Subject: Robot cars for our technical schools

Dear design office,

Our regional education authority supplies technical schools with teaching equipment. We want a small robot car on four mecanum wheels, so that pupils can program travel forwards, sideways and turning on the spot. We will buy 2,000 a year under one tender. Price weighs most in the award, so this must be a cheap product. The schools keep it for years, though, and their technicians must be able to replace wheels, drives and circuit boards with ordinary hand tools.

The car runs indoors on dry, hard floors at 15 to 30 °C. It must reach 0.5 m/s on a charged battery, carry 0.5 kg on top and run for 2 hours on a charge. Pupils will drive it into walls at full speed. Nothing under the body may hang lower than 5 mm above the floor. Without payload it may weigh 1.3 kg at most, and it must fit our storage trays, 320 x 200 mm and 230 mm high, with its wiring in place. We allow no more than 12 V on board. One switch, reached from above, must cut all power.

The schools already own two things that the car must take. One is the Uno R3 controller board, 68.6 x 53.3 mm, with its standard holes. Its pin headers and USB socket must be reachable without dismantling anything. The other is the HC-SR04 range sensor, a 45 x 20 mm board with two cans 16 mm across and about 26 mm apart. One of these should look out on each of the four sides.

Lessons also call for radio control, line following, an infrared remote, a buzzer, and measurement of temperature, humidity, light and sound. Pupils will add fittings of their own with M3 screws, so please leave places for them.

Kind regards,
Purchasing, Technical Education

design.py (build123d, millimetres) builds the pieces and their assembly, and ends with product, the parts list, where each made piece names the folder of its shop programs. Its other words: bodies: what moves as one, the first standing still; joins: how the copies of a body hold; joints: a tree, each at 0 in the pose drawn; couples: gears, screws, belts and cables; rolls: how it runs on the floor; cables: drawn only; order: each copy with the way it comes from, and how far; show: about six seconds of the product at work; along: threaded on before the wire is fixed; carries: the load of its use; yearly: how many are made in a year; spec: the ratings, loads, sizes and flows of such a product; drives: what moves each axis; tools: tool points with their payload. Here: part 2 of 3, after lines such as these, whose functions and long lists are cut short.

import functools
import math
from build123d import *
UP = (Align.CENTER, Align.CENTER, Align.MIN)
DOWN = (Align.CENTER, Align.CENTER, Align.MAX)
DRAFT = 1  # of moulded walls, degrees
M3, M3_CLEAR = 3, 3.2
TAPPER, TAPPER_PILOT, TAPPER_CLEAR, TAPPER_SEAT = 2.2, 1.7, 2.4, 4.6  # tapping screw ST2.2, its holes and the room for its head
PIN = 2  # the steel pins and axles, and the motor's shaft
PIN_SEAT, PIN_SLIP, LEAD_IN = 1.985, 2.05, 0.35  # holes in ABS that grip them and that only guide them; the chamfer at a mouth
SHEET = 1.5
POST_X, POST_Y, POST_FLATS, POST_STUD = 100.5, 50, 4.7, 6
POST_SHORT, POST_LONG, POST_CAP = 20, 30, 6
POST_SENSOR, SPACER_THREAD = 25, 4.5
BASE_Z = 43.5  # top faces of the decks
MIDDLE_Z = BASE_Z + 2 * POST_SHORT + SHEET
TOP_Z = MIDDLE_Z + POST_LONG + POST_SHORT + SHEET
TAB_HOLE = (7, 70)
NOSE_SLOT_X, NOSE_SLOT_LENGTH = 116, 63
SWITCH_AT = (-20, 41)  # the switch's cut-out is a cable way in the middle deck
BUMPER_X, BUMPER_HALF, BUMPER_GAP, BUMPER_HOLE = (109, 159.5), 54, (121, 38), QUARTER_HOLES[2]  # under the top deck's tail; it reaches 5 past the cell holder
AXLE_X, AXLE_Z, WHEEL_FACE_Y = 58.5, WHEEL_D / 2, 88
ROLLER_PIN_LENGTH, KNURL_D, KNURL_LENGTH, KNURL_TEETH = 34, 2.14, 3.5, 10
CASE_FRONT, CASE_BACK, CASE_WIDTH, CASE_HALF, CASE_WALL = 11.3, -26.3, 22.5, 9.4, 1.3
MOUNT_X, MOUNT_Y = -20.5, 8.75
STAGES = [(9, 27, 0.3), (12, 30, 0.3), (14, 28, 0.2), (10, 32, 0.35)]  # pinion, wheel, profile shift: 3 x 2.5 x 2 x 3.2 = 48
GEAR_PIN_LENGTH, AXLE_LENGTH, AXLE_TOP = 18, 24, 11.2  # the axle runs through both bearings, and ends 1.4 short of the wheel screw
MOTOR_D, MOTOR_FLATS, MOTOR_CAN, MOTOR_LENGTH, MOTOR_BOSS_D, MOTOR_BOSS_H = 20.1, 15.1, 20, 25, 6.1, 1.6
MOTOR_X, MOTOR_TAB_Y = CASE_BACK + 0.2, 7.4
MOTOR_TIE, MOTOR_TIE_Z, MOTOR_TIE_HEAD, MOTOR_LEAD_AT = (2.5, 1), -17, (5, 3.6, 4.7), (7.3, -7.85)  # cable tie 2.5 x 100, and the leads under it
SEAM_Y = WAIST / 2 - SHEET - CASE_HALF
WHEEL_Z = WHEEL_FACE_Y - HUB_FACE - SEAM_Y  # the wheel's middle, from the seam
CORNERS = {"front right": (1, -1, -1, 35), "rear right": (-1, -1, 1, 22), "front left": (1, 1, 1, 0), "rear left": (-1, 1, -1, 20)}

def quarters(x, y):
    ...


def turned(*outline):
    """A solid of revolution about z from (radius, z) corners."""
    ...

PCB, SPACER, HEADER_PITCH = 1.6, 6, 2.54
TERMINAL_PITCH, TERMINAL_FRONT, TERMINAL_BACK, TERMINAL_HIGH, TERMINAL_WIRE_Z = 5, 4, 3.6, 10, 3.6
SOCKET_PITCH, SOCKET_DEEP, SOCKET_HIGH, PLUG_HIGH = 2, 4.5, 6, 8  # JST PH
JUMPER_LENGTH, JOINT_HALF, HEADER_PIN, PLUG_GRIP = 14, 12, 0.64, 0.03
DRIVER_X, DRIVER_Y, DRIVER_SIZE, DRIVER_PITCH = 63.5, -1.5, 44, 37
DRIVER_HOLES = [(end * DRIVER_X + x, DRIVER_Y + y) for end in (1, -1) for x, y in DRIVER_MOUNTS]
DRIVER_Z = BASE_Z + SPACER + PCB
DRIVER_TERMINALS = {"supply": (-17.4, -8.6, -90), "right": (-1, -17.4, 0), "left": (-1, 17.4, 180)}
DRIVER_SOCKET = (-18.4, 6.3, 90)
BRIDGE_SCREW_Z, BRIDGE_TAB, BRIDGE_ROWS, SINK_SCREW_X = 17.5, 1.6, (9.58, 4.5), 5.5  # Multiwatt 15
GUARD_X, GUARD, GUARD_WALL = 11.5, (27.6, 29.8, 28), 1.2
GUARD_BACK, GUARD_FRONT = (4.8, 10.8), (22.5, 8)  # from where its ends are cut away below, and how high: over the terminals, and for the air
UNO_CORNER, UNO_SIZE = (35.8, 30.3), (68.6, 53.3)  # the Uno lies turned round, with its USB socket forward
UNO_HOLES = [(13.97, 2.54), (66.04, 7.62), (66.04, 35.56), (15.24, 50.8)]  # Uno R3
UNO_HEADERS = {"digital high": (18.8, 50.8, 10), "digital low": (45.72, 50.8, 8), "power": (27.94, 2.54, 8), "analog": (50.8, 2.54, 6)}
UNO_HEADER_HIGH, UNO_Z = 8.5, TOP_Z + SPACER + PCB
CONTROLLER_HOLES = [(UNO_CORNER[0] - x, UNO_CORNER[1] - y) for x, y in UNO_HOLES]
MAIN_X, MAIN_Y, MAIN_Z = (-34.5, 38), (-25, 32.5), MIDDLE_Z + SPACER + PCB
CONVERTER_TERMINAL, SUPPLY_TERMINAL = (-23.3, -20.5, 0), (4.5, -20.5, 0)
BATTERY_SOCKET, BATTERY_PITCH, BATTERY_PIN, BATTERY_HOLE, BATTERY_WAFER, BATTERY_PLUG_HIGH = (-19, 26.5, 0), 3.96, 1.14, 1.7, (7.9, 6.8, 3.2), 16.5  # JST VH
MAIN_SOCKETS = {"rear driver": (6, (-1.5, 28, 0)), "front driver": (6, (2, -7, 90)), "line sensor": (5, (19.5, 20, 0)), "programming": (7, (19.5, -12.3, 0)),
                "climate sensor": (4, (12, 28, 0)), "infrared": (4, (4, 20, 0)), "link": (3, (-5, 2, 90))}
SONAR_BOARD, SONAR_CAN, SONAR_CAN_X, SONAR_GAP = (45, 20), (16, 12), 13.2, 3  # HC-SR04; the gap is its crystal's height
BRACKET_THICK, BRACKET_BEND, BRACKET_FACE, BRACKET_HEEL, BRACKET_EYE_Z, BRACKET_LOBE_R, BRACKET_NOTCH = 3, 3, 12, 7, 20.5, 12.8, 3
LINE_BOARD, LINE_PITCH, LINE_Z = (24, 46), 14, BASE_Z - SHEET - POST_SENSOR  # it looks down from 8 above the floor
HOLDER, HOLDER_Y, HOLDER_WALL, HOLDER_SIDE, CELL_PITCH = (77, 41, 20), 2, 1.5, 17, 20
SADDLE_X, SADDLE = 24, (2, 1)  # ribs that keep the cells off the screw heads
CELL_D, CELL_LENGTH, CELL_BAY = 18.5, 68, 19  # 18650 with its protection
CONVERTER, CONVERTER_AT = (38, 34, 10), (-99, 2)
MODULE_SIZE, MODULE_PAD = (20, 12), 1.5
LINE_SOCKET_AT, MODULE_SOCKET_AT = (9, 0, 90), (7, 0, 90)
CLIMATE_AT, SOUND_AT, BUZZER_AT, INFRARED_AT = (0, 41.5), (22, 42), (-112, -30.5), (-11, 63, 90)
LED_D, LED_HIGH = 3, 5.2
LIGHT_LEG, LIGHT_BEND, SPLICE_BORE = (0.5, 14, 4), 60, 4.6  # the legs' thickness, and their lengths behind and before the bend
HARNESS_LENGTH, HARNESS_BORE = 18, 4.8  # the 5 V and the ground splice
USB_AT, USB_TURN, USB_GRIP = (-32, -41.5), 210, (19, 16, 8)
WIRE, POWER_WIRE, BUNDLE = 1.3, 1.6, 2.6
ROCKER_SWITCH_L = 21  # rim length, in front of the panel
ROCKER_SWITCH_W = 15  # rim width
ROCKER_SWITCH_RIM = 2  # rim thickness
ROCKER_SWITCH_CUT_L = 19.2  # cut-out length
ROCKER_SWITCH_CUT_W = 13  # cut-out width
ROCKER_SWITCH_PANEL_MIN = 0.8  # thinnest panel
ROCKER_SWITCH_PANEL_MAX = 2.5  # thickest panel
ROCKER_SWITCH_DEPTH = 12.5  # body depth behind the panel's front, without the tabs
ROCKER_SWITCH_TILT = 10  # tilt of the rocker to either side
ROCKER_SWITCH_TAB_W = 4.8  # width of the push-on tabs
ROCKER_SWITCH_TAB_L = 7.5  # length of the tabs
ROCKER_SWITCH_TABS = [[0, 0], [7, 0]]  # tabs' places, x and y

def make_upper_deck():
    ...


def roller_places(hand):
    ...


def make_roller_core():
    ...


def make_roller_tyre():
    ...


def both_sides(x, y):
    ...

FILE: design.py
def make_sink_guard():
    """Keeps fingers off a heat sink. Air comes in under its ends and leaves by its roof. z = 0 is the board's top face."""
    (long, wide, high), hole = GUARD, DRIVER_PITCH / 2
    with BuildPart() as guard:
        for wall, mode in ((0, Mode.ADD), (GUARD_WALL, Mode.SUBTRACT)):
            with BuildSketch():
                with Locations((GUARD_X, 0)):
                    Rectangle(long - 2 * wall, wide - 2 * wall)
            extrude(amount=high - wall, taper=DRAFT, mode=mode)
        with Locations((GUARD_BACK[0], 0, GUARD_BACK[1])):
            Box(long, 2 * wide, high, align=(Align.MAX, Align.CENTER, Align.MAX), mode=Mode.SUBTRACT)
        with Locations((GUARD_FRONT[0], 0, GUARD_FRONT[1])):
            Box(long, 2 * wide, high, align=(Align.MIN, Align.CENTER, Align.MAX), mode=Mode.SUBTRACT)
        with Locations((GUARD_X, 0, high)):
            with GridLocations(0, 7, 1, 4):
                Box(20, 4.5, 3 * GUARD_WALL, mode=Mode.SUBTRACT)
        with Locations(*both_sides(hole, hole - 0.5)):  # feet, under two of the board's screws
            Box(7, 8, GUARD_WALL, align=UP)
        with Locations(*both_sides(hole, hole)):
            Cylinder(M3_CLEAR / 2, 3 * GUARD_WALL, mode=Mode.SUBTRACT)
    return guard.part


def make_bridge_chip():
    """L298N; x = 0 is the back of its tab."""
    with BuildPart() as chip:
        with Locations((0, 0, 4.5)):
            Box(BRIDGE_TAB, 20, 16, align=(Align.MAX, Align.CENTER, Align.MIN))
            Box(4.6, 20, 9.5, align=(Align.MAX, Align.CENTER, Align.MIN))
        with Locations(Location((0, 0, BRIDGE_SCREW_Z), (0, 90, 0))):
            Cylinder(1.8, 10, mode=Mode.SUBTRACT)
        for k in range(15):
            with Locations((-BRIDGE_ROWS[k % 2], (k - 7) * HEADER_PITCH / 2, 0)):
                Box(0.5, 0.7, 5, align=UP)
                if k % 2 == 0:
                    with Locations((0, 0, 4.5)):
                        Box(5.2, 0.7, 0.5, align=(Align.MIN, Align.CENTER, Align.MIN))
    return chip.part


def terminal_block(poles):
    """The wires enter from -y."""
    with BuildPart() as block:
        with BuildSketch(Plane.YZ):
            Polygon((-TERMINAL_FRONT, 0), (TERMINAL_BACK, 0), (TERMINAL_BACK, 6.4), (TERMINAL_BACK - 0.4, TERMINAL_HIGH), (1.4 - TERMINAL_FRONT, TERMINAL_HIGH),
                    (-TERMINAL_FRONT, 6.4), align=None)
        extrude(amount=poles * TERMINAL_PITCH / 2, both=True)
        with GridLocations(TERMINAL_PITCH, 0, poles, 1):
            with Locations((0, -TERMINAL_FRONT, TERMINAL_WIRE_Z)):
                Box(3.2, 2 * TERMINAL_FRONT, 3.4, mode=Mode.SUBTRACT)
            with Locations((0, 0, TERMINAL_HIGH)):
                Cylinder(1.9, 1.8, align=DOWN, mode=Mode.SUBTRACT)
                Box(3.4, 0.6, 2.6, align=DOWN, mode=Mode.SUBTRACT)  # the clamp screw's slot
    return block.part


def make_terminal_two_pole():
    return terminal_block(2)


def make_terminal_three_pole():
    return terminal_block(3)


def make_terminal_four_pole():
    return terminal_block(4)


def keyed_plug(ways, less=0.0):
    with BuildPart() as plug:
        with Locations((0, 0, 1.5)):  # JST PH
            Box(ways * SOCKET_PITCH + 0.8 - less, SOCKET_DEEP - 1.1 - less, PLUG_HIGH - 1.5, align=UP)
            with Locations((0, -SOCKET_DEEP / 2, 0)):
                Box(2, 1, PLUG_HIGH - 1.5, align=(Align.CENTER, Align.MIN, Align.MIN))  # key
        with Locations((0, 0, PLUG_HIGH)):
            Box(ways * SOCKET_PITCH + 1.8, SOCKET_DEEP, 1, align=DOWN)  # grip
    return plug.part


def keyed_socket(ways):
    with BuildPart() as socket:
        Box(ways * SOCKET_PITCH + 1.9, SOCKET_DEEP, SOCKET_HIGH, align=UP)
        add(keyed_plug(ways, PLUG_GRIP), mode=Mode.SUBTRACT)
    return socket.part


def make_socket_three_way():
    return keyed_socket(3)


def make_socket_four_way():
    return keyed_socket(4)


def make_socket_five_way():
    return keyed_socket(5)


def make_socket_six_way():
    return keyed_socket(6)


def make_socket_seven_way():
    return keyed_socket(7)


def make_plug_three_way():
    return keyed_plug(3)


def make_plug_four_way():
    return keyed_plug(4)


def make_plug_five_way():
    return keyed_plug(5)


def make_plug_six_way():
    return keyed_plug(6)


def make_plug_seven_way():
    return keyed_plug(7)


def make_battery_socket():
    with BuildPart() as socket:
        with Locations((0, 2, 0)):
            Box(*BATTERY_WAFER, align=(Align.CENTER, Align.MAX, Align.MIN))
            Box(5.5, 1.7, 9.4, align=(Align.CENTER, Align.MIN, Align.MIN))  # keys the plug, and takes its latch
        with GridLocations(BATTERY_PITCH, 0, 2, 1):
            Box(BATTERY_PIN, BATTERY_PIN, 10.9, align=UP)
    return socket.part


def make_battery_plug():
    wide, deep, seat = BATTERY_WAFER
    with BuildPart() as plug:
        with Locations((0, 1.9, BATTERY_PLUG_HIGH)):
            Box(wide, deep - 0.6, BATTERY_PLUG_HIGH - seat, align=(Align.CENTER, Align.MAX, Align.MAX))
        with BuildSketch(Plane.YZ):  # latch
            Polygon((1.9, 10.5), (3.8, 10.5), (3.8, 5), (4.8, 5), (4.8, 16), (3.8, 16), (3.8, 12), (1.9, 12), align=None)
        extrude(amount=2, both=True)
        with GridLocations(BATTERY_PITCH, 0, 2, 1):
            Box(BATTERY_PIN - PLUG_GRIP, BATTERY_PIN - PLUG_GRIP, 11.5, align=UP, mode=Mode.SUBTRACT)
    return plug.part


def make_rocker_switch_housing():
    with BuildPart() as housing:
        with Locations((0, 0, ROCKER_SWITCH_RIM / 2)):
            Box(ROCKER_SWITCH_L, ROCKER_SWITCH_W, ROCKER_SWITCH_RIM)
        fillet(housing.edges().filter_by(Axis.Z), 1)
        chamfer(housing.faces().sort_by(Axis.Z)[-1].edges(), 0.5)
        with Locations((0, 0, -ROCKER_SWITCH_DEPTH / 2)):
            Box(ROCKER_SWITCH_CUT_L - 0.3, ROCKER_SWITCH_CUT_W - 0.3, ROCKER_SWITCH_DEPTH)
        with BuildSketch(Plane.XZ):  # snap wedges at both ends; their slopes take every panel thickness
            end = ROCKER_SWITCH_CUT_L / 2 - 0.2
            Polygon((end, -ROCKER_SWITCH_PANEL_MIN), (end + 0.75, -ROCKER_SWITCH_PANEL_MAX - 0.4), (end, -ROCKER_SWITCH_DEPTH * 0.65), align=None)
            mirror(about=Plane.YZ)
        extrude(amount=ROCKER_SWITCH_CUT_W * 0.22, both=True)
        with Locations((0, 0, -2.5 - ROCKER_SWITCH_L / 10)):  # well for the rocker
            Box(ROCKER_SWITCH_CUT_L - 2.3, ROCKER_SWITCH_CUT_W - 1.7, ROCKER_SWITCH_L, align=(Align.CENTER, Align.CENTER, Align.MIN), mode=Mode.SUBTRACT)
        with Locations(Location((0, 0, ROCKER_SWITCH_RIM / 2), (90, 0, 0))):
            Cylinder(0.65, ROCKER_SWITCH_CUT_W - 0.8, mode=Mode.SUBTRACT)  # the rocker's pivots snap in here
        with Locations(*[(x, y, -ROCKER_SWITCH_DEPTH - ROCKER_SWITCH_TAB_L / 2) for x, y in ROCKER_SWITCH_TABS]):
            Box(0.8, ROCKER_SWITCH_TAB_W, ROCKER_SWITCH_TAB_L)
        with Locations(*[Location((x, y, -ROCKER_SWITCH_DEPTH - ROCKER_SWITCH_TAB_L * 0.6), (0, 90, 0)) for x, y in ROCKER_SWITCH_TABS]):
            Cylinder(ROCKER_SWITCH_TAB_W / 7, 2, mode=Mode.SUBTRACT)
    return housing.part


def make_rocker_switch_rocker():
    r, slope = ROCKER_SWITCH_CUT_L / 2 - 1.3, math.tan(math.radians(ROCKER_SWITCH_TILT))
    top = ROCKER_SWITCH_RIM / 2 + 0.3  # height of the V's bottom above the pivot
    with BuildPart() as level:
        with BuildSketch(Plane.XZ):
            Circle(r)
            Polygon((0, top), (r, top + r * slope), (r, -2), (-r, -2), (-r, top + r * slope), align=None, mode=Mode.INTERSECT)
        extrude(amount=ROCKER_SWITCH_CUT_W / 2 - 1, both=True)
        with Locations(Location((0, 0, 0), (90, 0, 0))):
            Cylinder(0.6, ROCKER_SWITCH_CUT_W - 0.9)
        with BuildSketch(Plane(Location((0.55 * r, 0, top + 0.55 * r * slope), (0, -ROCKER_SWITCH_TILT, 0)))):
            Rectangle(r * 0.4, 0.6)  # I: on
        extrude(amount=-0.2, mode=Mode.SUBTRACT)
        with BuildSketch(Plane(Location((-0.55 * r, 0, top + 0.55 * r * slope), (0, ROCKER_SWITCH_TILT, 0)))):
            Circle(r * 0.2)  # O: off
            Circle(r * 0.2 - 0.5, mode=Mode.SUBTRACT)
        extrude(amount=-0.2, mode=Mode.SUBTRACT)
    with BuildPart() as rocker:
        with Locations(Location((0, 0, ROCKER_SWITCH_RIM / 2), (0, -ROCKER_SWITCH_TILT, 0))):
            add(level.part)
    return rocker.part


def uno_pin(header, k):
    """The mouth of a header's socket, on the Uno."""
    x, y, _ = UNO_HEADERS[header]
    return x + k * HEADER_PITCH, y, UNO_HEADER_HIGH


def make_uno_board():
    """z = 0 is the board's top face."""
    long, wide = UNO_SIZE
    step = long - HEADER_PITCH
    with BuildPart() as board:
        with BuildSketch():
            Polygon((0, 0), (step, 0), (step, 2.5), (long, 5.1), (long, 37.8), (step, 40.4), (step, 51.8), (step - 1.5, wide), (0, wide), align=None)
            with Locations(*UNO_HOLES):
                Circle(M3_CLEAR / 2, mode=Mode.SUBTRACT)
        extrude(amount=-PCB)
    return board.part


def make_uno_sockets_and_chips():
    with BuildPart() as parts:
        for header, (x, y, ways) in UNO_HEADERS.items():
            with Locations((x + (ways - 1) * HEADER_PITCH / 2, y)):
                Box(ways * HEADER_PITCH, 2.5, UNO_HEADER_HIGH, align=UP)
            with Locations(*[uno_pin(header, k) for k in range(ways)]):
                Box(HEADER_PIN - PLUG_GRIP, HEADER_PIN - PLUG_GRIP, 6.5, align=DOWN, mode=Mode.SUBTRACT)
        with BuildSketch(Plane.YZ.offset(-3)):  # barrel jack
            with Locations((7.6, 0)):
                Rectangle(9, 6.5, align=(Align.CENTER, Align.MIN))
            with Locations((7.6, 6.5)):
                Circle(4.2)
        extrude(amount=13.5)
        with Locations((-1.3, 7.6)):
            Box(3.4, 9, 11, align=UP)
        with Locations(Location((-3, 7.6, 6.5), (0, 90, 0))):
            Cylinder(3.1, 10, align=UP, mode=Mode.SUBTRACT)
        for at, size in (((47, 17), (7, 7, 1.2)), ((22, 35), (10, 4, 1.6)), ((7, 18), (3.6, 6.5, 1.7)), ((63.7, 27.9), (5, 7.6, 2.5))):  # controller, USB bridge, regulator, ICSP
            with Locations(at):
                Box(*size, align=UP)
    return parts.part


def make_uno_metal_parts():
    with BuildPart() as parts:
        with Locations((-6.5, 38.1)):  # USB-B socket
            Box(16, 12, 11, align=(Align.MIN, Align.CENTER, Align.MIN))
            with Locations((0, 0, 5.8)):
                Box(18, 8.5, 7.8, mode=Mode.SUBTRACT)
        with Locations((18, 9), (25, 9)):  # capacitors
            Cylinder(3.15, 5.6, align=UP)
        with BuildSketch():
            with Locations((18.5, 26)):  # crystal
                SlotOverall(11, 4.4)
        extrude(amount=3.6)
        with Locations((5, 49)):  # frame of the reset button
            Box(6, 6, 2.6, align=UP)
        with Locations((63.7, 27.9, 2.5)):
            with GridLocations(HEADER_PITCH, HEADER_PITCH, 2, 3):
                Box(HEADER_PIN, HEADER_PIN, 6, align=UP)
    return parts.part


def make_uno_reset_button():
    with BuildPart() as button:
        with Locations((5, 49, 2.6)):
            Cylinder(1.7, 1.6, align=UP)
    return button.part


# ---------------------------------------------------------------- sensors and supply

def bracket_face():
    """The sensor bracket's upright, with the middle of its two eyes at the origin."""
    below = BRACKET_EYE_Z - BRACKET_BEND - BRACKET_THICK
    with BuildSketch() as face:
        with Locations((SONAR_CAN_X, 0), (-SONAR_CAN_X, 0)):
            Circle(BRACKET_LOBE_R)
        Rectangle(2 * (SONAR_CAN_X + BRACKET_LOBE_R), below, align=(Align.CENTER, Align.MAX))
        Rectangle(2 * SONAR_CAN_X, BRACKET_NOTCH, align=(Align.CENTER, Align.MIN))
        with Locations((SONAR_CAN_X, 0), (-SONAR_CAN_X, 0)):
            Circle(SONAR_CAN[0] / 2 + 0.25, mode=Mode.SUBTRACT)
    return face.sketch


def bracket_foot():
    """Its foot, with the middle of its two bolts at the origin."""
    toe = BRACKET_FACE - BRACKET_BEND - BRACKET_THICK
    with BuildSketch() as foot:
        with Locations((0, -toe)):
            Rectangle(2 * (SONAR_CAN_X + BRACKET_LOBE_R), toe + BRACKET_HEEL, align=(Align.CENTER, Align.MIN))
        fillet(foot.vertices().group_by(Axis.Y)[-1], 2)
        with Locations((TAB_HOLE[0], 0), (-TAB_HOLE[0], 0)):
            Circle(M3_CLEAR / 2 + 0.1, mode=Mode.SUBTRACT)
    return foot.sketch


def make_sensor_bracket():
    bend = BRACKET_BEND + BRACKET_THICK
    with BuildPart() as bracket:
        extrude(bracket_foot(), amount=BRACKET_THICK, dir=(0, 0, 1))
        with BuildSketch(Plane.YZ):
            with Locations((bend - BRACKET_FACE, bend)):
                Circle(bend)
                Circle(BRACKET_BEND, mode=Mode.SUBTRACT)
                Rectangle(bend, bend, align=Align.MAX, mode=Mode.INTERSECT)
        extrude(amount=SONAR_CAN_X + BRACKET_LOBE_R, both=True)
        extrude(Pos(0, -BRACKET_FACE, BRACKET_EYE_Z) * Rot(90, 0, 0) * bracket_face(), amount=BRACKET_THICK, dir=(0, 1, 0))
    return bracket.part


SONAR_PINS = [((k - 1.5) * HEADER_PITCH, SONAR_BOARD[1] / 2 - 1, -PCB - HEADER_PITCH / 2) for k in range(4)]  # where the plug seats


def make_range_sensor_board():
    """z = 0 is the board's front, and its pins point to +y."""
    with BuildPart() as board:
        Box(*SONAR_BOARD, PCB, align=DOWN)
        with Locations(*quarters(20.5, 8.3)):
            Cylinder(0.9, 2 * PCB, mode=Mode.SUBTRACT)
    return board.part


def make_range_sensor_cans():
    with BuildPart() as cans:
        with Locations((SONAR_CAN_X, 0), (-SONAR_CAN_X, 0)):
            Cylinder(SONAR_CAN[0] / 2, SONAR_CAN[1], align=UP)
        fillet(cans.edges().group_by(Axis.Z)[-1], 0.6)
        with Locations((SONAR_CAN_X, 0, SONAR_CAN[1]), (-SONAR_CAN_X, 0, SONAR_CAN[1])):
            Cylinder(6.5, 2, align=DOWN, mode=Mode.SUBTRACT)
        with BuildSketch():
            with Locations((0, -7.4)):  # crystal
                SlotOverall(10.4, 4)
        extrude(amount=SONAR_GAP)
    return cans.part


def make_range_sensor_mesh_and_header():
    with BuildPart() as parts:
        with Locations((SONAR_CAN_X, 0, SONAR_CAN[1] - 2), (-SONAR_CAN_X, 0, SONAR_CAN[1] - 2)):
            Cylinder(6.5, 1, align=UP)
        with Locations(*SONAR_PINS):
            Box(HEADER_PITCH, HEADER_PITCH, HEADER_PITCH, align=(Align.CENTER, Align.MAX, Align.CENTER))
            Box(HEADER_PIN, 6, HEADER_PIN, align=(Align.CENTER, Align.MIN, Align.CENTER))
        with Locations((-14, -1, -PCB), (0, -1, -PCB), (14, -1, -PCB)):  # chips
            Box(4, 9, 1.5, align=DOWN)
    return parts.part


def make_sensor_plug():
    with BuildPart() as plug:
        with Locations(*SONAR_PINS):
            Box(HEADER_PITCH, JOINT_HALF, HEADER_PITCH, align=(Align.CENTER, Align.MIN, Align.CENTER))
            Box(HEADER_PIN - PLUG_GRIP, 7, HEADER_PIN - PLUG_GRIP, align=(Align.CENTER, Align.MIN, Align.CENTER), mode=Mode.SUBTRACT)
    return plug.part


def make_line_sensor():
    """z = 0 is the board's top face, midway between its two holes."""
    with BuildPart() as sensor:
        Box(*LINE_BOARD, PCB, align=DOWN)
        with Locations((0, DRIVER_PITCH / 2), (0, -DRIVER_PITCH / 2)):
            Cylinder(M3_CLEAR / 2, 2 * PCB, mode=Mode.SUBTRACT)
        with Locations(*[(8, k * LINE_PITCH, -PCB) for k in (-1, 0, 1)]):  # TCRT5000 reflex sensors
            Box(5.8, 10.2, 7, align=DOWN)
        with Locations(on(Pos(), LINE_SOCKET_AT)):
            add(keyed_socket(5))
    return sensor.part


def small_module(part, ways):
    """A sensor's breakout board on foam tape, with its socket."""
    with BuildPart() as module:
        Box(MODULE_SIZE[0] - 2, MODULE_SIZE[1] - 2, MODULE_PAD, align=UP)
        with Locations((0, 0, MODULE_PAD)):
            Box(*MODULE_SIZE, PCB, align=UP)
        with Locations((-4, 0, MODULE_PAD + PCB)):
            add(part)
        with Locations(on(Pos(0, 0, MODULE_PAD + PCB), MODULE_SOCKET_AT)):
            add(keyed_socket(ways))
    return module.part


def make_climate_sensor():
    return small_module(Box(4, 5, 1.6, align=UP), 4)


def make_sound_sensor():
    return small_module(Cylinder(4.85, 4.5, align=UP), 3)


def make_infrared_module():
    """The receiver's lens looks up, and the emitter along -y."""
    with BuildPart() as parts:
        with Locations((-2, 0)):
            Box(5, 7, 3, align=UP)
            with Locations((0, 0, 3)):
                Sphere(2)
        with Locations(Location((3.5, 0, LED_D / 2 - 0.1), (90, 0, 0))):
            Cylinder(LED_D / 2, LED_HIGH, align=UP)
    return small_module(parts.part, 4)


def make_buzzer():
    with BuildPart() as buzzer:
        Cylinder(6, 9.5, align=DOWN)
        with Locations((0, 0, -9.5)):
            Cylinder(1, 2, mode=Mode.SUBTRACT)
    return buzzer.part


def make_light_sensor():
    """Its two legs run along -z into their splice, and are bent up at z = 0."""
    thick, taped, bare = LIGHT_LEG
    legs = [(side * (SPLICE_BORE - thick) / 2, 0) for side in (1, -1)]
    with BuildPart() as sensor:
        with Locations(Rot(-LIGHT_BEND, 0, 0) * Pos(0, 0, bare)):
            Cylinder(2.5, 5, align=UP)
        fillet(sensor.edges().filter_by(GeomType.CIRCLE).sort_by(Axis.Z)[-1], 1)
        with Locations(Rot(-LIGHT_BEND, 0, 0) * Pos(0, 0, -thick / 2)):
            with Locations(*legs):
                Box(thick, thick, bare + 1, align=UP)
        with Locations(*legs):
            Box(thick, thick, taped, align=DOWN)
    return sensor.part


def make_converter():
    with BuildPart() as converter:
        Box(*CONVERTER, align=UP)
        fillet(converter.edges(), 2)
    return converter.part


CELL_Z = HOLDER_WALL + SADDLE[1] + CELL_D / 2


def make_cell_holder():
    long, wide, high = HOLDER
    with BuildPart() as holder:
        Box(*HOLDER, align=UP)
        fillet(holder.edges().filter_by(Axis.Z), 1)
        with Locations((0, CELL_PITCH / 2, HOLDER_WALL), (0, -CELL_PITCH / 2, HOLDER_WALL)):
            Box(long - 2 * HOLDER_WALL, CELL_BAY, high, align=UP, mode=Mode.SUBTRACT)
        with Locations((SADDLE_X, 0, HOLDER_WALL), (-SADDLE_X, 0, HOLDER_WALL)):
            Box(SADDLE[0], wide, SADDLE[1], align=UP)
        with BuildSketch(Plane.YZ):  # a lip on each side wall snaps over its cell
            with Locations((wide / 2 - 0.4, HOLDER_SIDE - 1.6), (0.4 - wide / 2, HOLDER_SIDE - 1.6)):
                Ellipse(1.4, 1.5)
            Rectangle(wide, 2 * high, mode=Mode.INTERSECT)
        extrude(amount=CELL_LENGTH / 4, both=True)
        with Locations((0, 0, HOLDER_SIDE)):
            Box(long - 2 * HOLDER_WALL, 2 * wide, high, align=UP, mode=Mode.SUBTRACT)
        with Locations(*[Location((end * (long / 2 - 5), 0, HOLDER_SIDE + 0.5), (90, 0, 0)) for end in (1, -1)]):
            Cylinder(3, 2 * wide, mode=Mode.SUBTRACT)
        with Locations((0, CELL_PITCH / 2, HOLDER_WALL), (0, -CELL_PITCH / 2, HOLDER_WALL)):
            CounterSinkHole(M3_CLEAR / 2, 2.8, counter_sink_angle=90)
    return holder.part


def make_cell_contacts():
    wall = HOLDER[0] / 2 - HOLDER_WALL
    spring = 2 * wall - 1 - CELL_LENGTH + 0.2
    with BuildPart() as contacts:
        for way in (1, -1):
            with Locations(Location((way * wall, way * CELL_PITCH / 2, CELL_Z), (0, -90 * way, 0))):
                Box(12, 12, 0.4, align=UP)
                Cylinder(3, 1, align=UP)
            with Locations(Location((-way * wall, way * CELL_PITCH / 2, CELL_Z), (0, 90 * way, 0))):
                add(turned((4.8, 0), (5.5, 0), (3.2, spring), (2.5, spring)))
    return contacts.part


def make_cell():
    with BuildPart() as cell:
        Cylinder(CELL_D / 2, CELL_LENGTH - 1.2, align=UP)
        fillet(cell.edges().filter_by(GeomType.CIRCLE), 0.5)
        Cylinder(3.3, CELL_LENGTH, align=UP)
    return cell.part


# ---------------------------------------------------------------- harness fittings; each lies along z, but the USB plug along x

def make_jumper_plug():
    with BuildPart() as plug:
        Box(2.5, 2.5, JUMPER_LENGTH, align=UP)
        Box(HEADER_PIN, HEADER_PIN, 6, align=DOWN)
    return plug.part


def make_jumper_joint():
    """A pin plug in a socket plug, in line with its wire."""
    with BuildPart() as joint:
        with Locations((0, 0, 0.1), (0, 0, -JOINT_HALF)):
            Box(2.5, 2.5, JOINT_HALF - 0.1, align=UP)
        Box(2, 2, 1)
        Cylinder(WIRE / 2 + 0.1, 3 * JUMPER_LENGTH, mode=Mode.SUBTRACT)
    return joint.part


def taped_splice(length, d, bore):
    end = length / 2
    with BuildPart() as tape:
        add(turned((bore / 2, -end), (0.38 * d, -end), (d / 2, -0.5 * end), (d / 2, 0.6 * end), (0.42 * d, end), (bore / 2, end)))
    return tape.part


def make_long_splice():
    return taped_splice(26, 8.8, SPLICE_BORE)


def make_short_splice():
    return taped_splice(16, 8.4, 4)


def make_black_splice():
    return taped_splice(20, 6.5, 3.6)


def make_harness_splice():
    return taped_splice(HARNESS_LENGTH, 12, HARNESS_BORE)


def make_ground_splice():
    return taped_splice(HARNESS_LENGTH, 8.4, HARNESS_BORE)


def make_wire_tie():
    with BuildPart() as tie:
        Cylinder(3.4, 2.4)
        with Locations((0, 3, 0)):
            Box(2.2, 6, 2.4, align=(Align.CENTER, Align.MIN, Align.CENTER))  # twisted ends
        Cylinder(2.6, 2.4, mode=Mode.SUBTRACT)
    return tie.part


def make_usb_plug_grip():
    """z = 0 is the side that it lies on, and it points to +x."""
    long, wide, high = USB_GRIP
    with BuildPart() as grip:
        Box(*USB_GRIP, align=(Align.MAX, Align.CENTER, Align.MIN))
        fillet(grip.edges().filter_by(Axis.X), 2)
        with Locations(Location((-long, 0, high / 2), (0, -90, 0))):
            Cone(3.2, 2.2, 5, align=UP)
    return grip.part


def make_usb_plug_shell():
    with BuildPart() as shell:
        with Locations((0, 0, USB_GRIP[2] / 2)):
            Box(12, 12, 4.5, align=(Align.MIN, Align.CENTER, Align.CENTER))  # USB-A
            with Locations((3, 0, 0)):
                Box(12, 11.4, 1.95, align=(Align.MIN, Align.CENTER, Align.MIN), mode=Mode.SUBTRACT)
            with Locations((6, 2.8, 2), (6, -2.8, 2)):
                Box(2.3, 2.3, 1, mode=Mode.SUBTRACT)
    return shell.part


# ---------------------------------------------------------------- standard parts

def pan_screw(d, length, head, high, point):
    with BuildPart() as screw:
        add(turned((0, -length), (d / 2 - point[0], -length), (d / 2, point[1] - length), (d / 2, 0), (head / 2, 0), (head / 2, high), (0, high)))
        fillet(screw.edges().group_by(Axis.Z)[-1], 0.5 * high)
        with Locations((0, 0, high)):
            with PolarLocations(0, 2, angular_range=180):
                Box(0.5 * head, 0.12 * head, 0.6 * high, align=DOWN, mode=Mode.SUBTRACT)
    return screw.part


def m3_screw(length):
    return pan_screw(M3, length, 5.6, 2.4, (0.35, 0.36))


def tapping_screw(length):
    return pan_screw(TAPPER, length, 4.2, 1.83, (0.9, 1.76))


def make_short_screw():
    return m3_screw(6)


def make_board_screw():
    return m3_screw(5)


def make_bracket_screw():
    return m3_screw(10)


def make_motor_bolt():
    return m3_screw(25)


def make_nylon_screw():
    return pan_screw(M3, 12, 5, 2, (0.35, 0.36))


def make_hub_screw():
    return tapping_screw(6.5)


def make_case_screw():
    return tapping_screw(13)


def make_wheel_screw():
    return tapping_screw(28)


def make_holder_screw():
    with BuildPart() as screw:
        add(turned((0, -6), (M3 / 2, -6), (M3 / 2, -1.3), (2.8, 0), (0, 0)))
        with PolarLocations(0, 2, angular_range=180):
            Box(2.6, 0.6, 1, align=DOWN, mode=Mode.SUBTRACT)
    return screw.part


def hexagon(flats, length):
    with BuildPart() as bar:
        Cylinder(0.58 * flats, length, align=UP)
        chamfer(bar.edges().filter_by(GeomType.CIRCLE), 0.07 * flats)
        with BuildSketch():
            RegularPolygon(flats / 2, 6, major_radius=False)
        extrude(amount=length, mode=Mode.INTERSECT)
    return bar.part


def make_nut():
    with BuildPart() as nut:
        add(hexagon(5.5, 2.4))
        Cylinder(M3 / 2, 6, mode=Mode.SUBTRACT)
    return nut.part


def make_lock_nut():
    with BuildPart() as nut:
        add(hexagon(5.5, 2.4))
        with Locations((0, 0, 2.4)):
            Cone(2.6, 2.2, 1.6, align=UP)  # holds the nylon ring
        Cylinder(M3 / 2, 10, mode=Mode.SUBTRACT)
    return nut.part


def post(length, depth):
    """Tapped at z = 0, with a stud on top."""
    with BuildPart() as standoff:
        add(hexagon(POST_FLATS, length))
        Cylinder(M3 / 2, length + POST_STUD, align=UP)
        chamfer(standoff.edges().group_by(Axis.Z)[-1], 0.3)
        Cylinder(M3 / 2, depth, align=UP, mode=Mode.SUBTRACT)
    return standoff.part


def make_short_post():
    return post(POST_SHORT, POST_STUD + 1)


def make_long_post():
    return post(POST_LONG, POST_STUD + 1)


def make_sensor_post():
    return post(POST_SENSOR, POST_STUD + 1)


def make_spacer():
    return post(SPACER, SPACER_THREAD)


def make_uno_spacer():
    with BuildPart() as sleeve:
        Cylinder(3, SPACER, align=UP)
        Cylinder(M3_CLEAR / 2, SPACER, align=UP, mode=Mode.SUBTRACT)
    return sleeve.part


def make_cap_post():
    with BuildPart() as standoff:
        add(hexagon(POST_FLATS, POST_CAP))
        Cylinder(M3 / 2, POST_CAP, align=UP, mode=Mode.SUBTRACT)
    return standoff.part


def dowel(length):
    with BuildPart() as pin:
        Cylinder(PIN / 2, length, align=UP)
        chamfer(pin.edges().filter_by(GeomType.CIRCLE), 0.2)
    return pin.part


def make_roller_pin():
    """Its straight knurl, at z = 0, bites into the inner lobe; the plain end is a slip fit in the outer one."""
    with BuildPart() as pin:
        Cylinder(PIN / 2, ROLLER_PIN_LENGTH, align=UP)
        chamfer(pin.edges().filter_by(GeomType.CIRCLE), LEAD_IN)
        with BuildSketch(Plane.XY.offset(LEAD_IN)):
            with PolarLocations(0, KNURL_TEETH):
                Polygon((PIN / 2 - 0.1, -0.2), (KNURL_D / 2, -0.05), (KNURL_D / 2, 0.05), (PIN / 2 - 0.1, 0.2), align=None)
        extrude(amount=KNURL_LENGTH)
    return pin.part


def make_gear_pin():
    return dowel(GEAR_PIN_LENGTH)


def make_gear_axle():
    return dowel(AXLE_LENGTH)


# ---------------------------------------------------------------- places

FLIP = Rot(180, 0, 0)

GEAR_MOTORS = [Location(Plane((end * AXLE_X, side * SEAM_Y, AXLE_Z), (end, 0, 0), (0, side, 0))) for end, side, _, _ in CORNERS.values()]
HANDS = [hand for _, _, hand, _ in CORNERS.values()]
RATIOS = [-wheel / pinion for pinion, wheel, _ in STAGES[::-1]]  # from the wheel back to the motor


def train(stage, x=0.0, tip=Rot()):
    """The four places of a gear that lies so many stages before the wheel, each turned as its wheel makes it."""
    return [place * Pos(x, 0, 0) * tip * Rot(0, 0, corner[3] * math.prod(RATIOS[:stage])) for place, corner in zip(GEAR_MOTORS, CORNERS.values())]


SHAFTS = train(0)
WHEELS = [place * Pos(0, 0, WHEEL_Z) for place in SHAFTS]
ROLLER_PLACES = [wheel * place for wheel, hand in zip(WHEELS, HANDS) for place in roller_places(hand)]
MOTORS = [place * Location(Plane.YZ.offset(MOTOR_X)) for place in GEAR_MOTORS]
DRIVERS = [Pos(end * DRIVER_X, DRIVER_Y, DRIVER_Z) * Rot(0, 0, 90 - 90 * end) for end in (1, -1)]
UNO = Pos(*UNO_CORNER, UNO_Z) * Rot(0, 0, 180)
HOLDER_PLACE = Pos(-NOSE_SLOT_X, HOLDER_Y, TOP_Z)
HOLDER_SCREWS = [HOLDER_PLACE * Pos(0, way * CELL_PITCH / 2, 0) for way in (1, -1)]
# Right and left sensors stand on the middle deck's tabs. The front one hangs under that deck's nose, and the rear one stands on the base deck's tail
BRACKETS = [*[Rot(0, 0, turn) * Pos(0, -TAB_HOLE[1], MIDDLE_Z) for turn in (0, 180)],
            Pos(NOSE_SLOT_X, 0, MIDDLE_Z - SHEET) * Rot(0, 0, 90) * FLIP, Pos(-NOSE_SLOT_X, 0, BASE_Z) * Rot(0, 0, 90)]
SONARS = [*[place * Pos(0, SONAR_GAP + BRACKET_THICK - BRACKET_FACE, BRACKET_EYE_Z) * Rot(90, 0, 0) for place in BRACKETS[:2]],
          *[place * Pos(0, -SONAR_GAP - BRACKET_FACE, BRACKET_EYE_Z) * Rot(-90, 0, 0) for place in BRACKETS[2:]]]
BRACKET_BOLTS = [place * Pos(x, 0, 0) * (Pos(0, 0, -SHEET) * FLIP if place is BRACKETS[2] else Pos(0, 0, BRACKET_THICK))
                 for place in BRACKETS for x in (TAB_HOLE[0], -TAB_HOLE[0])]
LINE_HOLES, NUT_HOLES = [DRIVER_HOLES[k] for k in (0, 3)], [DRIVER_HOLES[k] for k in (1, 2, 4, 5, 6, 7)]
GUARD_HOLES, BOARD_HOLES = [DRIVER_HOLES[k] for k in (0, 3, 5, 6)], [DRIVER_HOLES[k] for k in (1, 2, 4, 7)]
BUMPER_BOLTS = [Pos(x, y, TOP_Z) for x, y in both_sides(-BUMPER_HOLE[0], BUMPER_HOLE[1])]
LINE_SENSOR = Pos(DRIVER_X + DRIVER_PITCH / 2, DRIVER_Y, LINE_Z)
UNO_MOUNTS = CONTROLLER_HOLES[:3]
USB_PLUG = Pos(*USB_AT, BASE_Z) * Rot(0, 0, USB_TURN)


def on(board, spot):
    return board * Pos(spot[0], spot[1]) * Rot(0, 0, spot[2])


MAIN = Pos(0, 0, MAIN_Z)
SOCKETS = {name: on(MAIN, spot) for name, (_, spot) in MAIN_SOCKETS.items()}
BATTERY, SWITCH = on(MAIN, BATTERY_SOCKET), Pos(*SWITCH_AT, TOP_Z)
MODULES = [Pos(*CLIMATE_AT, MIDDLE_Z), Pos(*SOUND_AT, MIDDLE_Z), on(Pos(0, 0, TOP_Z), INFRARED_AT)]
DRIVER_SOCKETS = [on(board, DRIVER_SOCKET) for board in DRIVERS]
LINE_SOCKET, MODULE_SOCKETS = on(LINE_SENSOR, LINE_SOCKET_AT), [on(place * Pos(0, 0, MODULE_PAD + PCB), MODULE_SOCKET_AT) for place in MODULES]


def main_sockets(ways):
    return [SOCKETS[name] for name, (its, _) in MAIN_SOCKETS.items() if its == ways]


def lying(middle, toward, up=(0, 0, 1)):
    """A fitting whose z runs along the wires, with its y as near to up as that allows."""
    return Location(Plane(middle, Vector(up).cross(Vector(toward)), toward))


RIGHT_SPLICE, LIGHT_SPLICE = lying((-6, -38, 158), (11, -10, -20)), lying((75, 14, 152), (21, 0, -14))
REAR_SPLICE, LEFT_SPLICE = lying((-47, 25, 143), (-15, -2, -4)), lying((32, 21, 164), (-3, 10, -9))
BUZZER_SPLICE, FIVE_VOLTS, GROUND = lying((-82, -27.5, 91), (-18, -9, -3)), lying((53, 3, 92), (0, 1, 0)), lying((64, 1, 91), (0, 1, 0))
JOINTS = [lying((21, -36, 96.5), (-1, -0.07, 0)), lying((75, 24, 161), (26, 6, -18)), lying((-6, -47, 147.5), (12, -2.5, -19)), RIGHT_SPLICE * Pos(0, 0, JOINT_HALF)]
TIES = [lying((-23, 18, 186), (0, -1, 0.1)), lying((-20, -11, 180.5), (2, -16, -4), (-1, 0, -1)), lying((-18, -25, 175.5), (4, -11, -5), (-1, 0, 0)),
        lying((24, 9, 178), (1, 0.3, -0.3)), lying((37, 12, 175), (1, 0.2, -0.25)), lying((51, -54.5, 89.5), (1, -0.6, -0.1))]
LIGHT_SENSOR = LIGHT_SPLICE * Pos(0, 0, 16)


# ---------------------------------------------------------------- wiring

def spot(place, x=0.0, y=0.0, z=0.0):
    return tuple(round(v, 2) for v in (place * Pos(x, y, z)).position)


def axial(place, x, y, *zs):
    """A straight run through a fitting."""
    return [spot(place, x, y, z) for z in zs]


def jumper(header, k):
    return axial(UNO * Pos(*uno_pin(header, k)), 0, 0, JUMPER_LENGTH, JUMPER_LENGTH + 1)


def plug(socket, x=0.0):
    return axial(socket, x, 0, PLUG_HIGH, PLUG_HIGH + 1)


def pole(terminal, k, poles):
    return [spot(terminal, (k - (poles - 1) / 2) * TERMINAL_PITCH, y, TERMINAL_WIRE_Z) for y in (0, -TERMINAL_FRONT)]


def sonar(k, pin):
    x, y, z = (pin - 1.5) * HEADER_PITCH, *SONAR_PINS[0][1:]
    return [spot(SONARS[k], x, y + JOINT_HALF + more, z) for more in (0, 0.2)]


def tie(k, x, y):
    return axial(TIES[k], x, y, -1.5, 1.5)


def harness(splice, x, y, side):
    """From the one solder joint amid a splice, out of its left (1) or right (-1) end."""
    return [spot(splice), spot(splice, x, y, side * HARNESS_LENGTH / 2)]


def battery(way):
    return axial(BATTERY, way * BATTERY_PITCH / 2, 0, BATTERY_PLUG_HIGH, BATTERY_PLUG_HIGH + 1)


def switch_tab(k):
    way = 2 * k - 1
    return [spot(SWITCH, ROCKER_SWITCH_TABS[k][0] + way * more, 0, 1.5 - ROCKER_SWITCH_DEPTH - ROCKER_SWITCH_TAB_L) for more in (0.4, 1.4)]


def rear_run(pin):
    """Down through the base deck's window, well clear of the heat sink, and under the deck to the rear sensor's plug."""
    x, y, _ = sonar(3, pin)[0]
    return [(-67.5, 24 + y / 2, 62), (-67.5, 23 + y / 2, 43), (-73 + y / 2, 13 + y / 2, 36), (-87, 2 + y, 34), (x + 1.5, y, 37)]


def converter(x):
    return [(x, CONVERTER_AT[1] + CONVERTER[1] / 2 + more, MIDDLE_Z + CONVERTER[2] / 2) for more in (0, 1)]


def buzzer(y):
    return [(BUZZER_AT[0] + x, BUZZER_AT[1] + y, MIDDLE_Z - SHEET - 8) for x in (5.9, 6.4)]


def lead(d, colour, *way, end):
    """A cable through points and straight runs (lists of two points). Its end, like its start, is given from the terminal outward."""
    points, runs = [], {}
    for part in (*way, end[::-1]):
        if isinstance(part, list):
            runs[len(points)] = runs[len(points) + 1] = Vector(part[1]) - Vector(part[0])
        points += part if isinstance(part, list) else [part]
    legs = [Vector(b) - Vector(a) for a, b in zip(points, points[1:])]
    heads = [runs[k] if k in runs else legs[k - 1] / legs[k - 1].length ** 2 + legs[k] / legs[k].length ** 2 for k in range(len(points))]
    return {"d": d, "finish": colour + " plastic", "through": [["frame", list(p), [round(v, 3) for v in head.normalized()]] for p, head in zip(points, heads)]}


RED, DARK_RED, PINK, BLACK, WHITE, YELLOW, GREEN, BLUE, GREY = "#a82028", "#6e1c1c", "#c4565a", "black", "white", "#d2b45a", "#2c7068", "#41669a", "#5d6b7c"
CONVERTER_POLES, SUPPLY_POLES = on(MAIN, CONVERTER_TERMINAL), on(MAIN, SUPPLY_TERMINAL)
HOLDER_FRONT = HOLDER[0] / 2 - NOSE_SLOT_X
DRIVER_POLES = [on(board, DRIVER_TERMINALS["supply"]) for board in DRIVERS]


def motor_leads():
    """Each motor's pair leaves its driver's side, drops through the base deck's window and runs along the gear case and under the tie to the tabs."""
    for motor, (end, side, _, _) in zip(MOTORS, CORNERS.values()):
        terminal = on(DRIVERS[end < 0], DRIVER_TERMINALS["left" if side * end > 0 else "right"])
        clamps = sorted((pole(terminal, k, 2) for k in range(2)), key=lambda p: abs(p[0][0]))
        tabs = sorted((axial(motor, way * MOTOR_LEAD_AT[0], MOTOR_LEAD_AT[1], 2.5 - MOTOR_LENGTH, MOTOR_TIE_Z + MOTOR_TIE[0] / 2) for way in (1, -1)), key=lambda p: -p[0][2])
        for clamp, tab, colour, route in zip(clamps, tabs, (RED, BLACK), MOTOR_LEAD_WAYS):
            yield lead(WIRE, colour, clamp, *[(end * x, side * y, z) for x, y, z in route], end=tab)


MOTOR_LEAD_WAYS = ([(60, 28.5, 51), (58.5, 28, 42), (53, 23.5, 35), (44, 22, 35), (34, 23, 35.5), (24, 28, 37)],
                   [(65, 28.5, 51), (65.5, 28, 42), (65.5, 24, 32), (60, 22.5, 24), (46, 22, 22), (34, 23, 22.5), (24, 28, 22.5)])

# Rails: the cells give 7.4 V (8.4 full) through the 10 A rocker switch, the 10 A battery plug and the main board's resettable 3 A fuse:
#   1 A cruising, 2.7 A with all drives at their rated torque, 4.3 A for the moment of a start, when the rail may sag to 5.6 V.
#   7.4 V to both L298N drivers by 0.5 mm2 pairs, 2 A each; each motor (0.16 A free, 0.6 A rated, 1 A stalled) hangs on one bridge by its own pair,
#   behind a resettable fuse that holds 0.5 A for good, passes a start, and is sure to open at 1 A, a stall on full cells; on emptier cells it may not open, so it must be a lower one;
#   the drivers' logic has low-dropout regulators, which hold 4.5 V down to a rail of 4.8 V;
#   3.3 V, 1 A from the main board's converter (4.75 V in at least) to the ESP32, line sensor, climate sensor and infrared module;
#   5 V, 2 A from the sleeved converter straight to the rear range sensor, and by the 5 V splice and the ground splice to the Uno (behind a Schottky diode), the other three range sensors and the sound sensor.
# The ESP32 works the drivers by two six-core leads. On the Uno: light A0; echo and trigger front A1 and D3, right A2 and A3, rear A5 and A4, left D5 and D4;
# sound D7; buzzer D6; the link to the ESP32's IO36 and IO15 D8 and D9.
# There are no brakes or encoders. The rocker on the top deck is the stop button: it cuts the drives. With its plugs pulled, the top deck lifts off.
CABLES = [
    *motor_leads(),
    # cells through the switch to the main board, and on to the drivers and the 5 V converter
    lead(POWER_WIRE, RED, [(HOLDER_FRONT + x, -6, 145) for x in (0, 1)], (-68, -9, 144), (-61, -14, 141), (-58, -22, 136), (-54, -21, 129), (-48, -4, 130), (-42, 24, 128),
         (-32, 40, 120), end=switch_tab(0)),
    lead(POWER_WIRE, RED, switch_tab(1), (-5, 38, 120), (-6, 30, 125), (-15, 26.5, 124), (-20.5, 26.5, 117), end=battery(-1)),
    lead(POWER_WIRE, BLACK, [(HOLDER_FRONT + x, -5, 142) for x in (0, 1)], (-68, -7, 142), (-58, -14, 141), (-52, -23, 136), (-47, -21, 130), (-38, -2, 129), (-24, 15, 125),
         (-17.5, 24, 117), end=battery(1)),
    lead(POWER_WIRE, RED, pole(SUPPLY_POLES, 0, 4), (-4, -29, 95), (-8, -32, 92), (-19, -30, 88), (-32, -24, 89), (-44, -22, 89), (-52, -20, 82), (-48, -16, 68),
         (-32, 0, 57), (-35, 7, 55), end=pole(DRIVER_POLES[1], 1, 2)),
    lead(POWER_WIRE, BLACK, pole(SUPPLY_POLES, 1, 4), (1, -30, 95), (-4.5, -34, 91), (-11.5, -32, 87.5), (-20.5, -23.5, 86.5), (-29.5, -17, 88.5), (-46, -15, 91),
         (-58, -19.5, 82.5), (-50.5, -19.5, 66), (-33, -5.5, 56.5), (-35, 1.5, 55), end=pole(DRIVER_POLES[1], 0, 2)),
    lead(POWER_WIRE, BLACK, pole(SUPPLY_POLES, 2, 4), (8, -30, 95), (13, -34, 91), (25, -37, 88), (39, -45, 88.5), tie(5, 1.1, -0.8), (58.5, -56, 84), (59, -52, 76.5),
         (50, -42, 73), (37, -25, 66), (32, -14, 58), (35, -9, 55), end=pole(DRIVER_POLES[0], 0, 2)),
    lead(POWER_WIRE, RED, pole(SUPPLY_POLES, 3, 4), (13.5, -29.5, 95), (18, -32.5, 92), (28, -35, 90.5), (41, -43, 90.5), tie(5, 1, 1), (61, -55, 87), (64, -51, 78),
         (56, -44, 71), (41, -30, 63), (34, -20, 57), (36, -14, 55), end=pole(DRIVER_POLES[0], 1, 2)),
    lead(WIRE, RED, pole(CONVERTER_POLES, 0, 3), (-29, -30, 99), (-31, -31, 110), (-40, -20, 116), (-54, 6, 114), (-72, 31, 104), (-82, 30, 92), end=converter(-85)),
    lead(WIRE, BLACK, pole(CONVERTER_POLES, 1, 3), (-24, -30, 99), (-26, -31, 110), (-38, -19, 118), (-53, 7, 116), (-72, 33, 106), (-84, 32, 92), end=converter(-87)),
    lead(WIRE, DARK_RED, converter(-107), (-101, 35, 91), (-78, 43, 90), (-35, 48, 89), (0, 52, 89), (30, 51, 90), (46, 36, 92), (52, 21, 92), end=harness(FIVE_VOLTS, 1, -1, 1)),
    lead(WIRE, BLACK, converter(-109), (-103, 37, 91), (-78, 45, 90), (-35, 50, 89), (0, 54, 89), (32, 53, 89), (53, 38, 89), (63, 20, 90), end=harness(GROUND, -1, -1, 1)),
    # the main board's signal leads; none comes within 10 of a heat sink
    lead(BUNDLE, GREY, plug(SOCKETS["rear driver"]), (-6, 22, 112), (-26, 15, 114), (-45, 22, 105), (-52, 22, 84), (-50, 9, 76), (-47, -2, 71), end=plug(DRIVER_SOCKETS[1])),
    lead(BUNDLE, GREY, plug(SOCKETS["front driver"]), (9, -9, 114), (31, -19, 114), (45, -28, 100), (53, -23, 84), (47, -4, 76), (45, 1, 72), end=plug(DRIVER_SOCKETS[0])),
    lead(BUNDLE, BLACK, plug(SOCKETS["line sensor"]), (27, 22, 114), (50, 24, 116), (64, 24, 104), (67, 23.5, 85), (67, 23.5, 62), (67, 23, 43), (72, 14, 36), (84, 3, 37),
         (90.5, -1, 32), end=plug(LINE_SOCKET)),
    lead(BUNDLE, BLACK, plug(SOCKETS["programming"]), (26, -11, 115), (42, -12, 119), (59, -21, 103), (60, -27, 84), (48, -26, 68), (25, -22, 51), (2, -23, 48),
         end=[spot(USB_PLUG, -USB_GRIP[0] - more, 0, USB_GRIP[2] / 2) for more in (5, 6)]),
    lead(BUNDLE, BLACK, plug(SOCKETS["infrared"]), (3, 25, 112), (0, 42, 113), (-11, 55, 117), (-23, 65, 129), (-24, 69, 146), (-18, 70, 155), (-12, 70, 153), end=plug(MODULE_SOCKETS[2])),
    # the climate sensor's four cores
    lead(WIRE, RED, plug(SOCKETS["climate sensor"], -3), (8.5, 30, 107), (7.5, 35, 107), (7, 38, 102), end=plug(MODULE_SOCKETS[0], -3)),
    lead(WIRE, BLACK, plug(SOCKETS["climate sensor"], -1), (10.5, 30, 108), (9, 36, 109), (7.5, 40, 103), end=plug(MODULE_SOCKETS[0], -1)),
    lead(WIRE, GREY, plug(SOCKETS["climate sensor"], 1), (12.5, 30, 109), (10.5, 37, 111), (7.5, 42, 104), end=plug(MODULE_SOCKETS[0], 1)),
    lead(WIRE, GREY, plug(SOCKETS["climate sensor"], 3), (14.5, 30.5, 110), (12, 38, 113), (7.5, 44, 105), end=plug(MODULE_SOCKETS[0], 3)),
    # the link between the two controllers
    lead(WIRE, GREEN, jumper("digital high", 9), (-5, -21, 184), (-9, -20, 196), (-17, -18, 201), (-28, -17, 201), (-39, -16, 197), (-51, -15, 189), (-60, -15, 175),
         (-64, -17, 159), (-62, -20, 147), (-56, -20.5, 136), (-46, -16, 125), (-28, -6, 120), (-10, 0, 113), end=plug(SOCKETS["link"], -2)),
    lead(WIRE, BLUE, jumper("digital high", 8), (-2, -22, 182), (-5, -21, 195), (-14, -18, 202), (-28, -17, 203), (-39, -17, 199), (-50, -17, 188), (-58, -17, 175),
         (-62, -19, 159), (-60, -21, 147), (-54.5, -21, 136), (-45, -14, 126), (-28, -4, 121), (-11, 2, 114), end=plug(SOCKETS["link"], 0)),
    # 5 V to the Uno
    lead(WIRE, BLACK, jumper("power", 5), (0, 27, 179), (13, 26, 184), (31, 25, 182), (49, 24, 173), (60, 23, 160), (63, 24, 147), (63, 25, 135), (62, 27, 112),
         (63, 20, 96), end=harness(GROUND, 1, 1, 1)),
    lead(WIRE, DARK_RED, jumper("power", 4), (3, 26, 176.5), (22, 24, 179), (40, 24, 175), (55, 25, 167), (65, 25, 153), (67.5, 26.5, 136), (59, 28, 110), (54, 21, 96),
         end=harness(FIVE_VOLTS, -1, 1, 1)),
    # right range sensor
    lead(WIRE, YELLOW, jumper("analog", 2), (-21, 26, 180), tie(0, 0.8, -1), (-21.5, 9.5, 183.5), tie(1, 0.6, 0.6), tie(2, 0.6, -0.6),
         axial(RIGHT_SPLICE, 0, 0, -13, 2 * JOINT_HALF), (6, -52.5, 130.5), (2.5, -64, 132.5), (-0.5, -70.5, 131.5), end=sonar(0, 1)),
    lead(WIRE, WHITE, jumper("analog", 3), (-23, 26, 180), tie(0, -0.8, -1), (-19.5, 4, 184), tie(1, -0.6, 0.6), tie(2, -0.6, 0.6), (-16.5, -38.5, 167.5),
         axial(JOINTS[2], 0, 0, -JOINT_HALF, JOINT_HALF), (4.5, -51.5, 132), (5.5, -62.5, 133), (3.5, -68.5, 133), end=sonar(0, 2)),
    lead(WIRE, RED, harness(FIVE_VOLTS, 1, 0, -1), (50, -19, 95), (36.5, -40, 113.5), (8, -63, 132.5), (5, -70, 132), end=sonar(0, 3)),
    lead(WIRE, GREEN, harness(GROUND, 1, 0, -1), (60, -17, 93), (49, -26, 101), (34, -38, 113), (9, -50, 125.5), (-0.5, -61, 133.5), (-3, -69, 133), end=sonar(0, 0)),
    # rear range sensor
    lead(WIRE, BLUE, jumper("analog", 5), (-26.5, 27.5, 179.5), tie(0, -0.8, 1), (-25, 7.5, 181), (-27.5, 12.5, 167), (-32, 25.5, 150),
         axial(REAR_SPLICE, -0.8, 0, -8, 8), (-64, 24, 134), (-65.5, 23.5, 110), (-66.5, 22, 85), *rear_run(1), end=sonar(3, 1)),
    lead(WIRE, WHITE, jumper("analog", 4), (-24.5, 27.5, 179.5), tie(0, 0.8, 1), (-23.5, 5.5, 182.5), (-26, 13.5, 167.5), (-32.5, 24.5, 152.5),
         axial(REAR_SPLICE, 0.8, 0, -8, 8), (-62, 23, 135), (-64, 25, 110), (-66.5, 23.5, 85), *rear_run(2), end=sonar(3, 2)),
    lead(WIRE, DARK_RED, converter(-97), (-90, 35, 95), (-74, 36, 97), (-66.5, 27.5, 85), *rear_run(3), end=sonar(3, 3)),
    lead(WIRE, BLACK, converter(-95), (-88, 34, 97), (-72, 34, 99), (-64.5, 26.5, 85), *rear_run(0), end=sonar(3, 0)),
    # left range sensor
    lead(WIRE, YELLOW, jumper("digital low", 2), (-11.5, -18.5, 181.5), (-1, -9.5, 191), (12.5, 6, 188), tie(3, 1, 0.8), (33, 13, 171.5),
         axial(LEFT_SPLICE, 0.8, 0, -8, 8), (20, 38.5, 148), (5.5, 47.5, 137.5), (-1, 51, 132.5), (0, 71, 132), end=sonar(1, 1)),
    lead(WIRE, WHITE, jumper("digital low", 3), (-13.5, -18, 180.5), (-3, -10, 189), (9, -1, 185.5), tie(3, 1, -0.8), (33, 11.5, 173),
         axial(LEFT_SPLICE, -0.8, 0, -8, 8), (18, 38, 145), (4, 46, 139), (-7, 53.5, 131.5), (-2.5, 69, 133), end=sonar(1, 2)),
    lead(WIRE, RED, harness(FIVE_VOLTS, 1, 1, 1), (50, 26, 96), (36, 47, 110), (-0.5, 58, 127.5), (-3, 62.5, 131.5), (-4, 70.5, 131.5), end=sonar(1, 3)),
    lead(WIRE, GREEN, harness(GROUND, 1, -1, 1), (59, 25, 92), (35, 45, 111), (7.5, 64.5, 133), (5, 70, 132), end=sonar(1, 0)),
    # front range sensor
    lead(WIRE, GREY, jumper("analog", 1), (-11.5, 25.5, 179), (0.5, 18, 183.5), (12, 10, 182.5), tie(3, -1, 0.8), tie(4, -1, 0.8), (54, 15, 167), (60, 22, 150), (60, 24, 135),
         (72, 17, 115), (91, 5, 102), (97.5, 1.5, 92), end=sonar(2, 1)),
    lead(WIRE, WHITE, jumper("digital low", 4), (-16.5, -17.5, 177.5), (-3, -10, 184), (12, -4, 184), (24.5, 2, 180), tie(4, 1, -0.8), (54, 19, 172),
         axial(JOINTS[1], 0, 0, -JOINT_HALF, JOINT_HALF), (92.5, 26, 145), (95, 25.5, 135), (95, 22, 116), (97, 4, 101), (98, -1, 92), end=sonar(2, 2)),
    lead(WIRE, BLACK, harness(GROUND, -1, 0, -1), (68, -16, 93), (80, -15, 97), (92, -2, 97), (97.5, 3.5, 91), end=sonar(2, 0)),
    lead(WIRE, BLACK, harness(FIVE_VOLTS, -1, 0, -1), (60, -17, 95), (78, -19, 98), (92, -9, 97), (97.5, -4, 91), end=sonar(2, 3)),
    # the light sensor lies between A0, with its pull-up, and ground; the sound sensor has three cores
    lead(WIRE, WHITE, jumper("analog", 0), (-9.5, 23, 177.5), (1.5, 13.5, 180), (12, 7, 179), tie(3, -1, -0.8), tie(4, -1, -0.8), (54, 14, 165.5),
         end=axial(LIGHT_SPLICE, 1.15, 0, 10, -13)),
    lead(WIRE, GREY, jumper("power", 6), (-4, 26, 177), (8, 21, 182), (27, 17, 181), (44, 15, 174), (55, 14, 167), end=axial(LIGHT_SPLICE, -1.15, 0, 10, -13)),
    lead(WIRE, DARK_RED, jumper("digital low", 0), (-6, -14, 179), (7, 4, 184), (26, 20, 181), (46, 27, 172), (57, 28, 155), (56, 28, 135), (44, 36, 117), (33, 39, 107),
         end=plug(MODULE_SOCKETS[1], -2)),
    lead(WIRE, DARK_RED, harness(FIVE_VOLTS, -1, -1, 1), (54, 30, 93), (46.5, 42, 101.5), (35, 42, 105), end=plug(MODULE_SOCKETS[1], 0)),
    lead(WIRE, BLACK, harness(GROUND, -1, 1, 1), (61, 31, 94), (50, 43.5, 103.5), (34.5, 45, 105.5), end=plug(MODULE_SOCKETS[1], 2)),
    # the buzzer's pair runs round the right side
    lead(WIRE, PINK, jumper("digital low", 1), (-10, -20, 182), (-7, -19, 192), (0, -17, 201), (12, -15, 203), (31, -15, 195), (51, -20, 180), (61.5, -31, 168.5),
         (64, -44, 157), (61, -54, 143), (56.5, -56.5, 129), (53, -51, 114), (43.5, -37, 98.5), axial(JOINTS[0], 0, 0, -JOINT_HALF, JOINT_HALF), (-0.5, -37.5, 97),
         (-31, -36, 98), (-52, -27, 96), (-64.5, -23, 94), axial(BUZZER_SPLICE, 0.7, 0, -10, 7), (-94.5, -33.5, 85), (-96.5, -32.5, 80), (-100, -30.5, 76), end=buzzer(1)),
    lead(WIRE, BLACK, jumper("digital high", 3), (14, -22, 175), (23, -25.5, 174.5), (39.5, -34.5, 160), (58.5, -48.5, 146), (66, -57, 134), (69.5, -61.5, 121),
         (68, -61, 104), (60, -60, 92.5), tie(5, -1.1, 0)[::-1], (35, -54, 87.5), (0, -58, 88), (-20, -55, 88), (-35, -46, 88), (-49, -32.5, 89), (-61, -23, 92),
         axial(BUZZER_SPLICE, -0.7, 0, -10, 5), (-95, -32.5, 86), (-96.5, -31.5, 83), (-98, -30.5, 79.5), end=buzzer(-1)),
]


if __name__ == "__main__":
    upper_deck, short_post, long_post, cap_post, spacer = make_upper_deck(), make_short_post(), make_long_post(), make_cap_post(), make_spacer()
    nut, short_screw, bracket_screw, motor_bolt, nylon_screw = make_nut(), make_short_screw(), make_bracket_screw(), make_motor_bolt(), make_nylon_screw()
    lock_nut, board_screw = make_lock_nut(), make_board_screw()
    holder_screw, case_screw, hub_screw, wheel_screw = make_holder_screw(), make_case_screw(), make_hub_screw(), make_wheel_screw()
    roller_core, roller_tyre, roller_pin = make_roller_core(), make_roller_tyre(), make_roller_pin()
    POSTS = quarters(POST_X, POST_Y)
    BOLTS = [place * Pos(x, y, CASE_HALF + SHEET) for place in GEAR_MOTORS for x, y in both_sides(MOUNT_X, MOUNT_Y)]
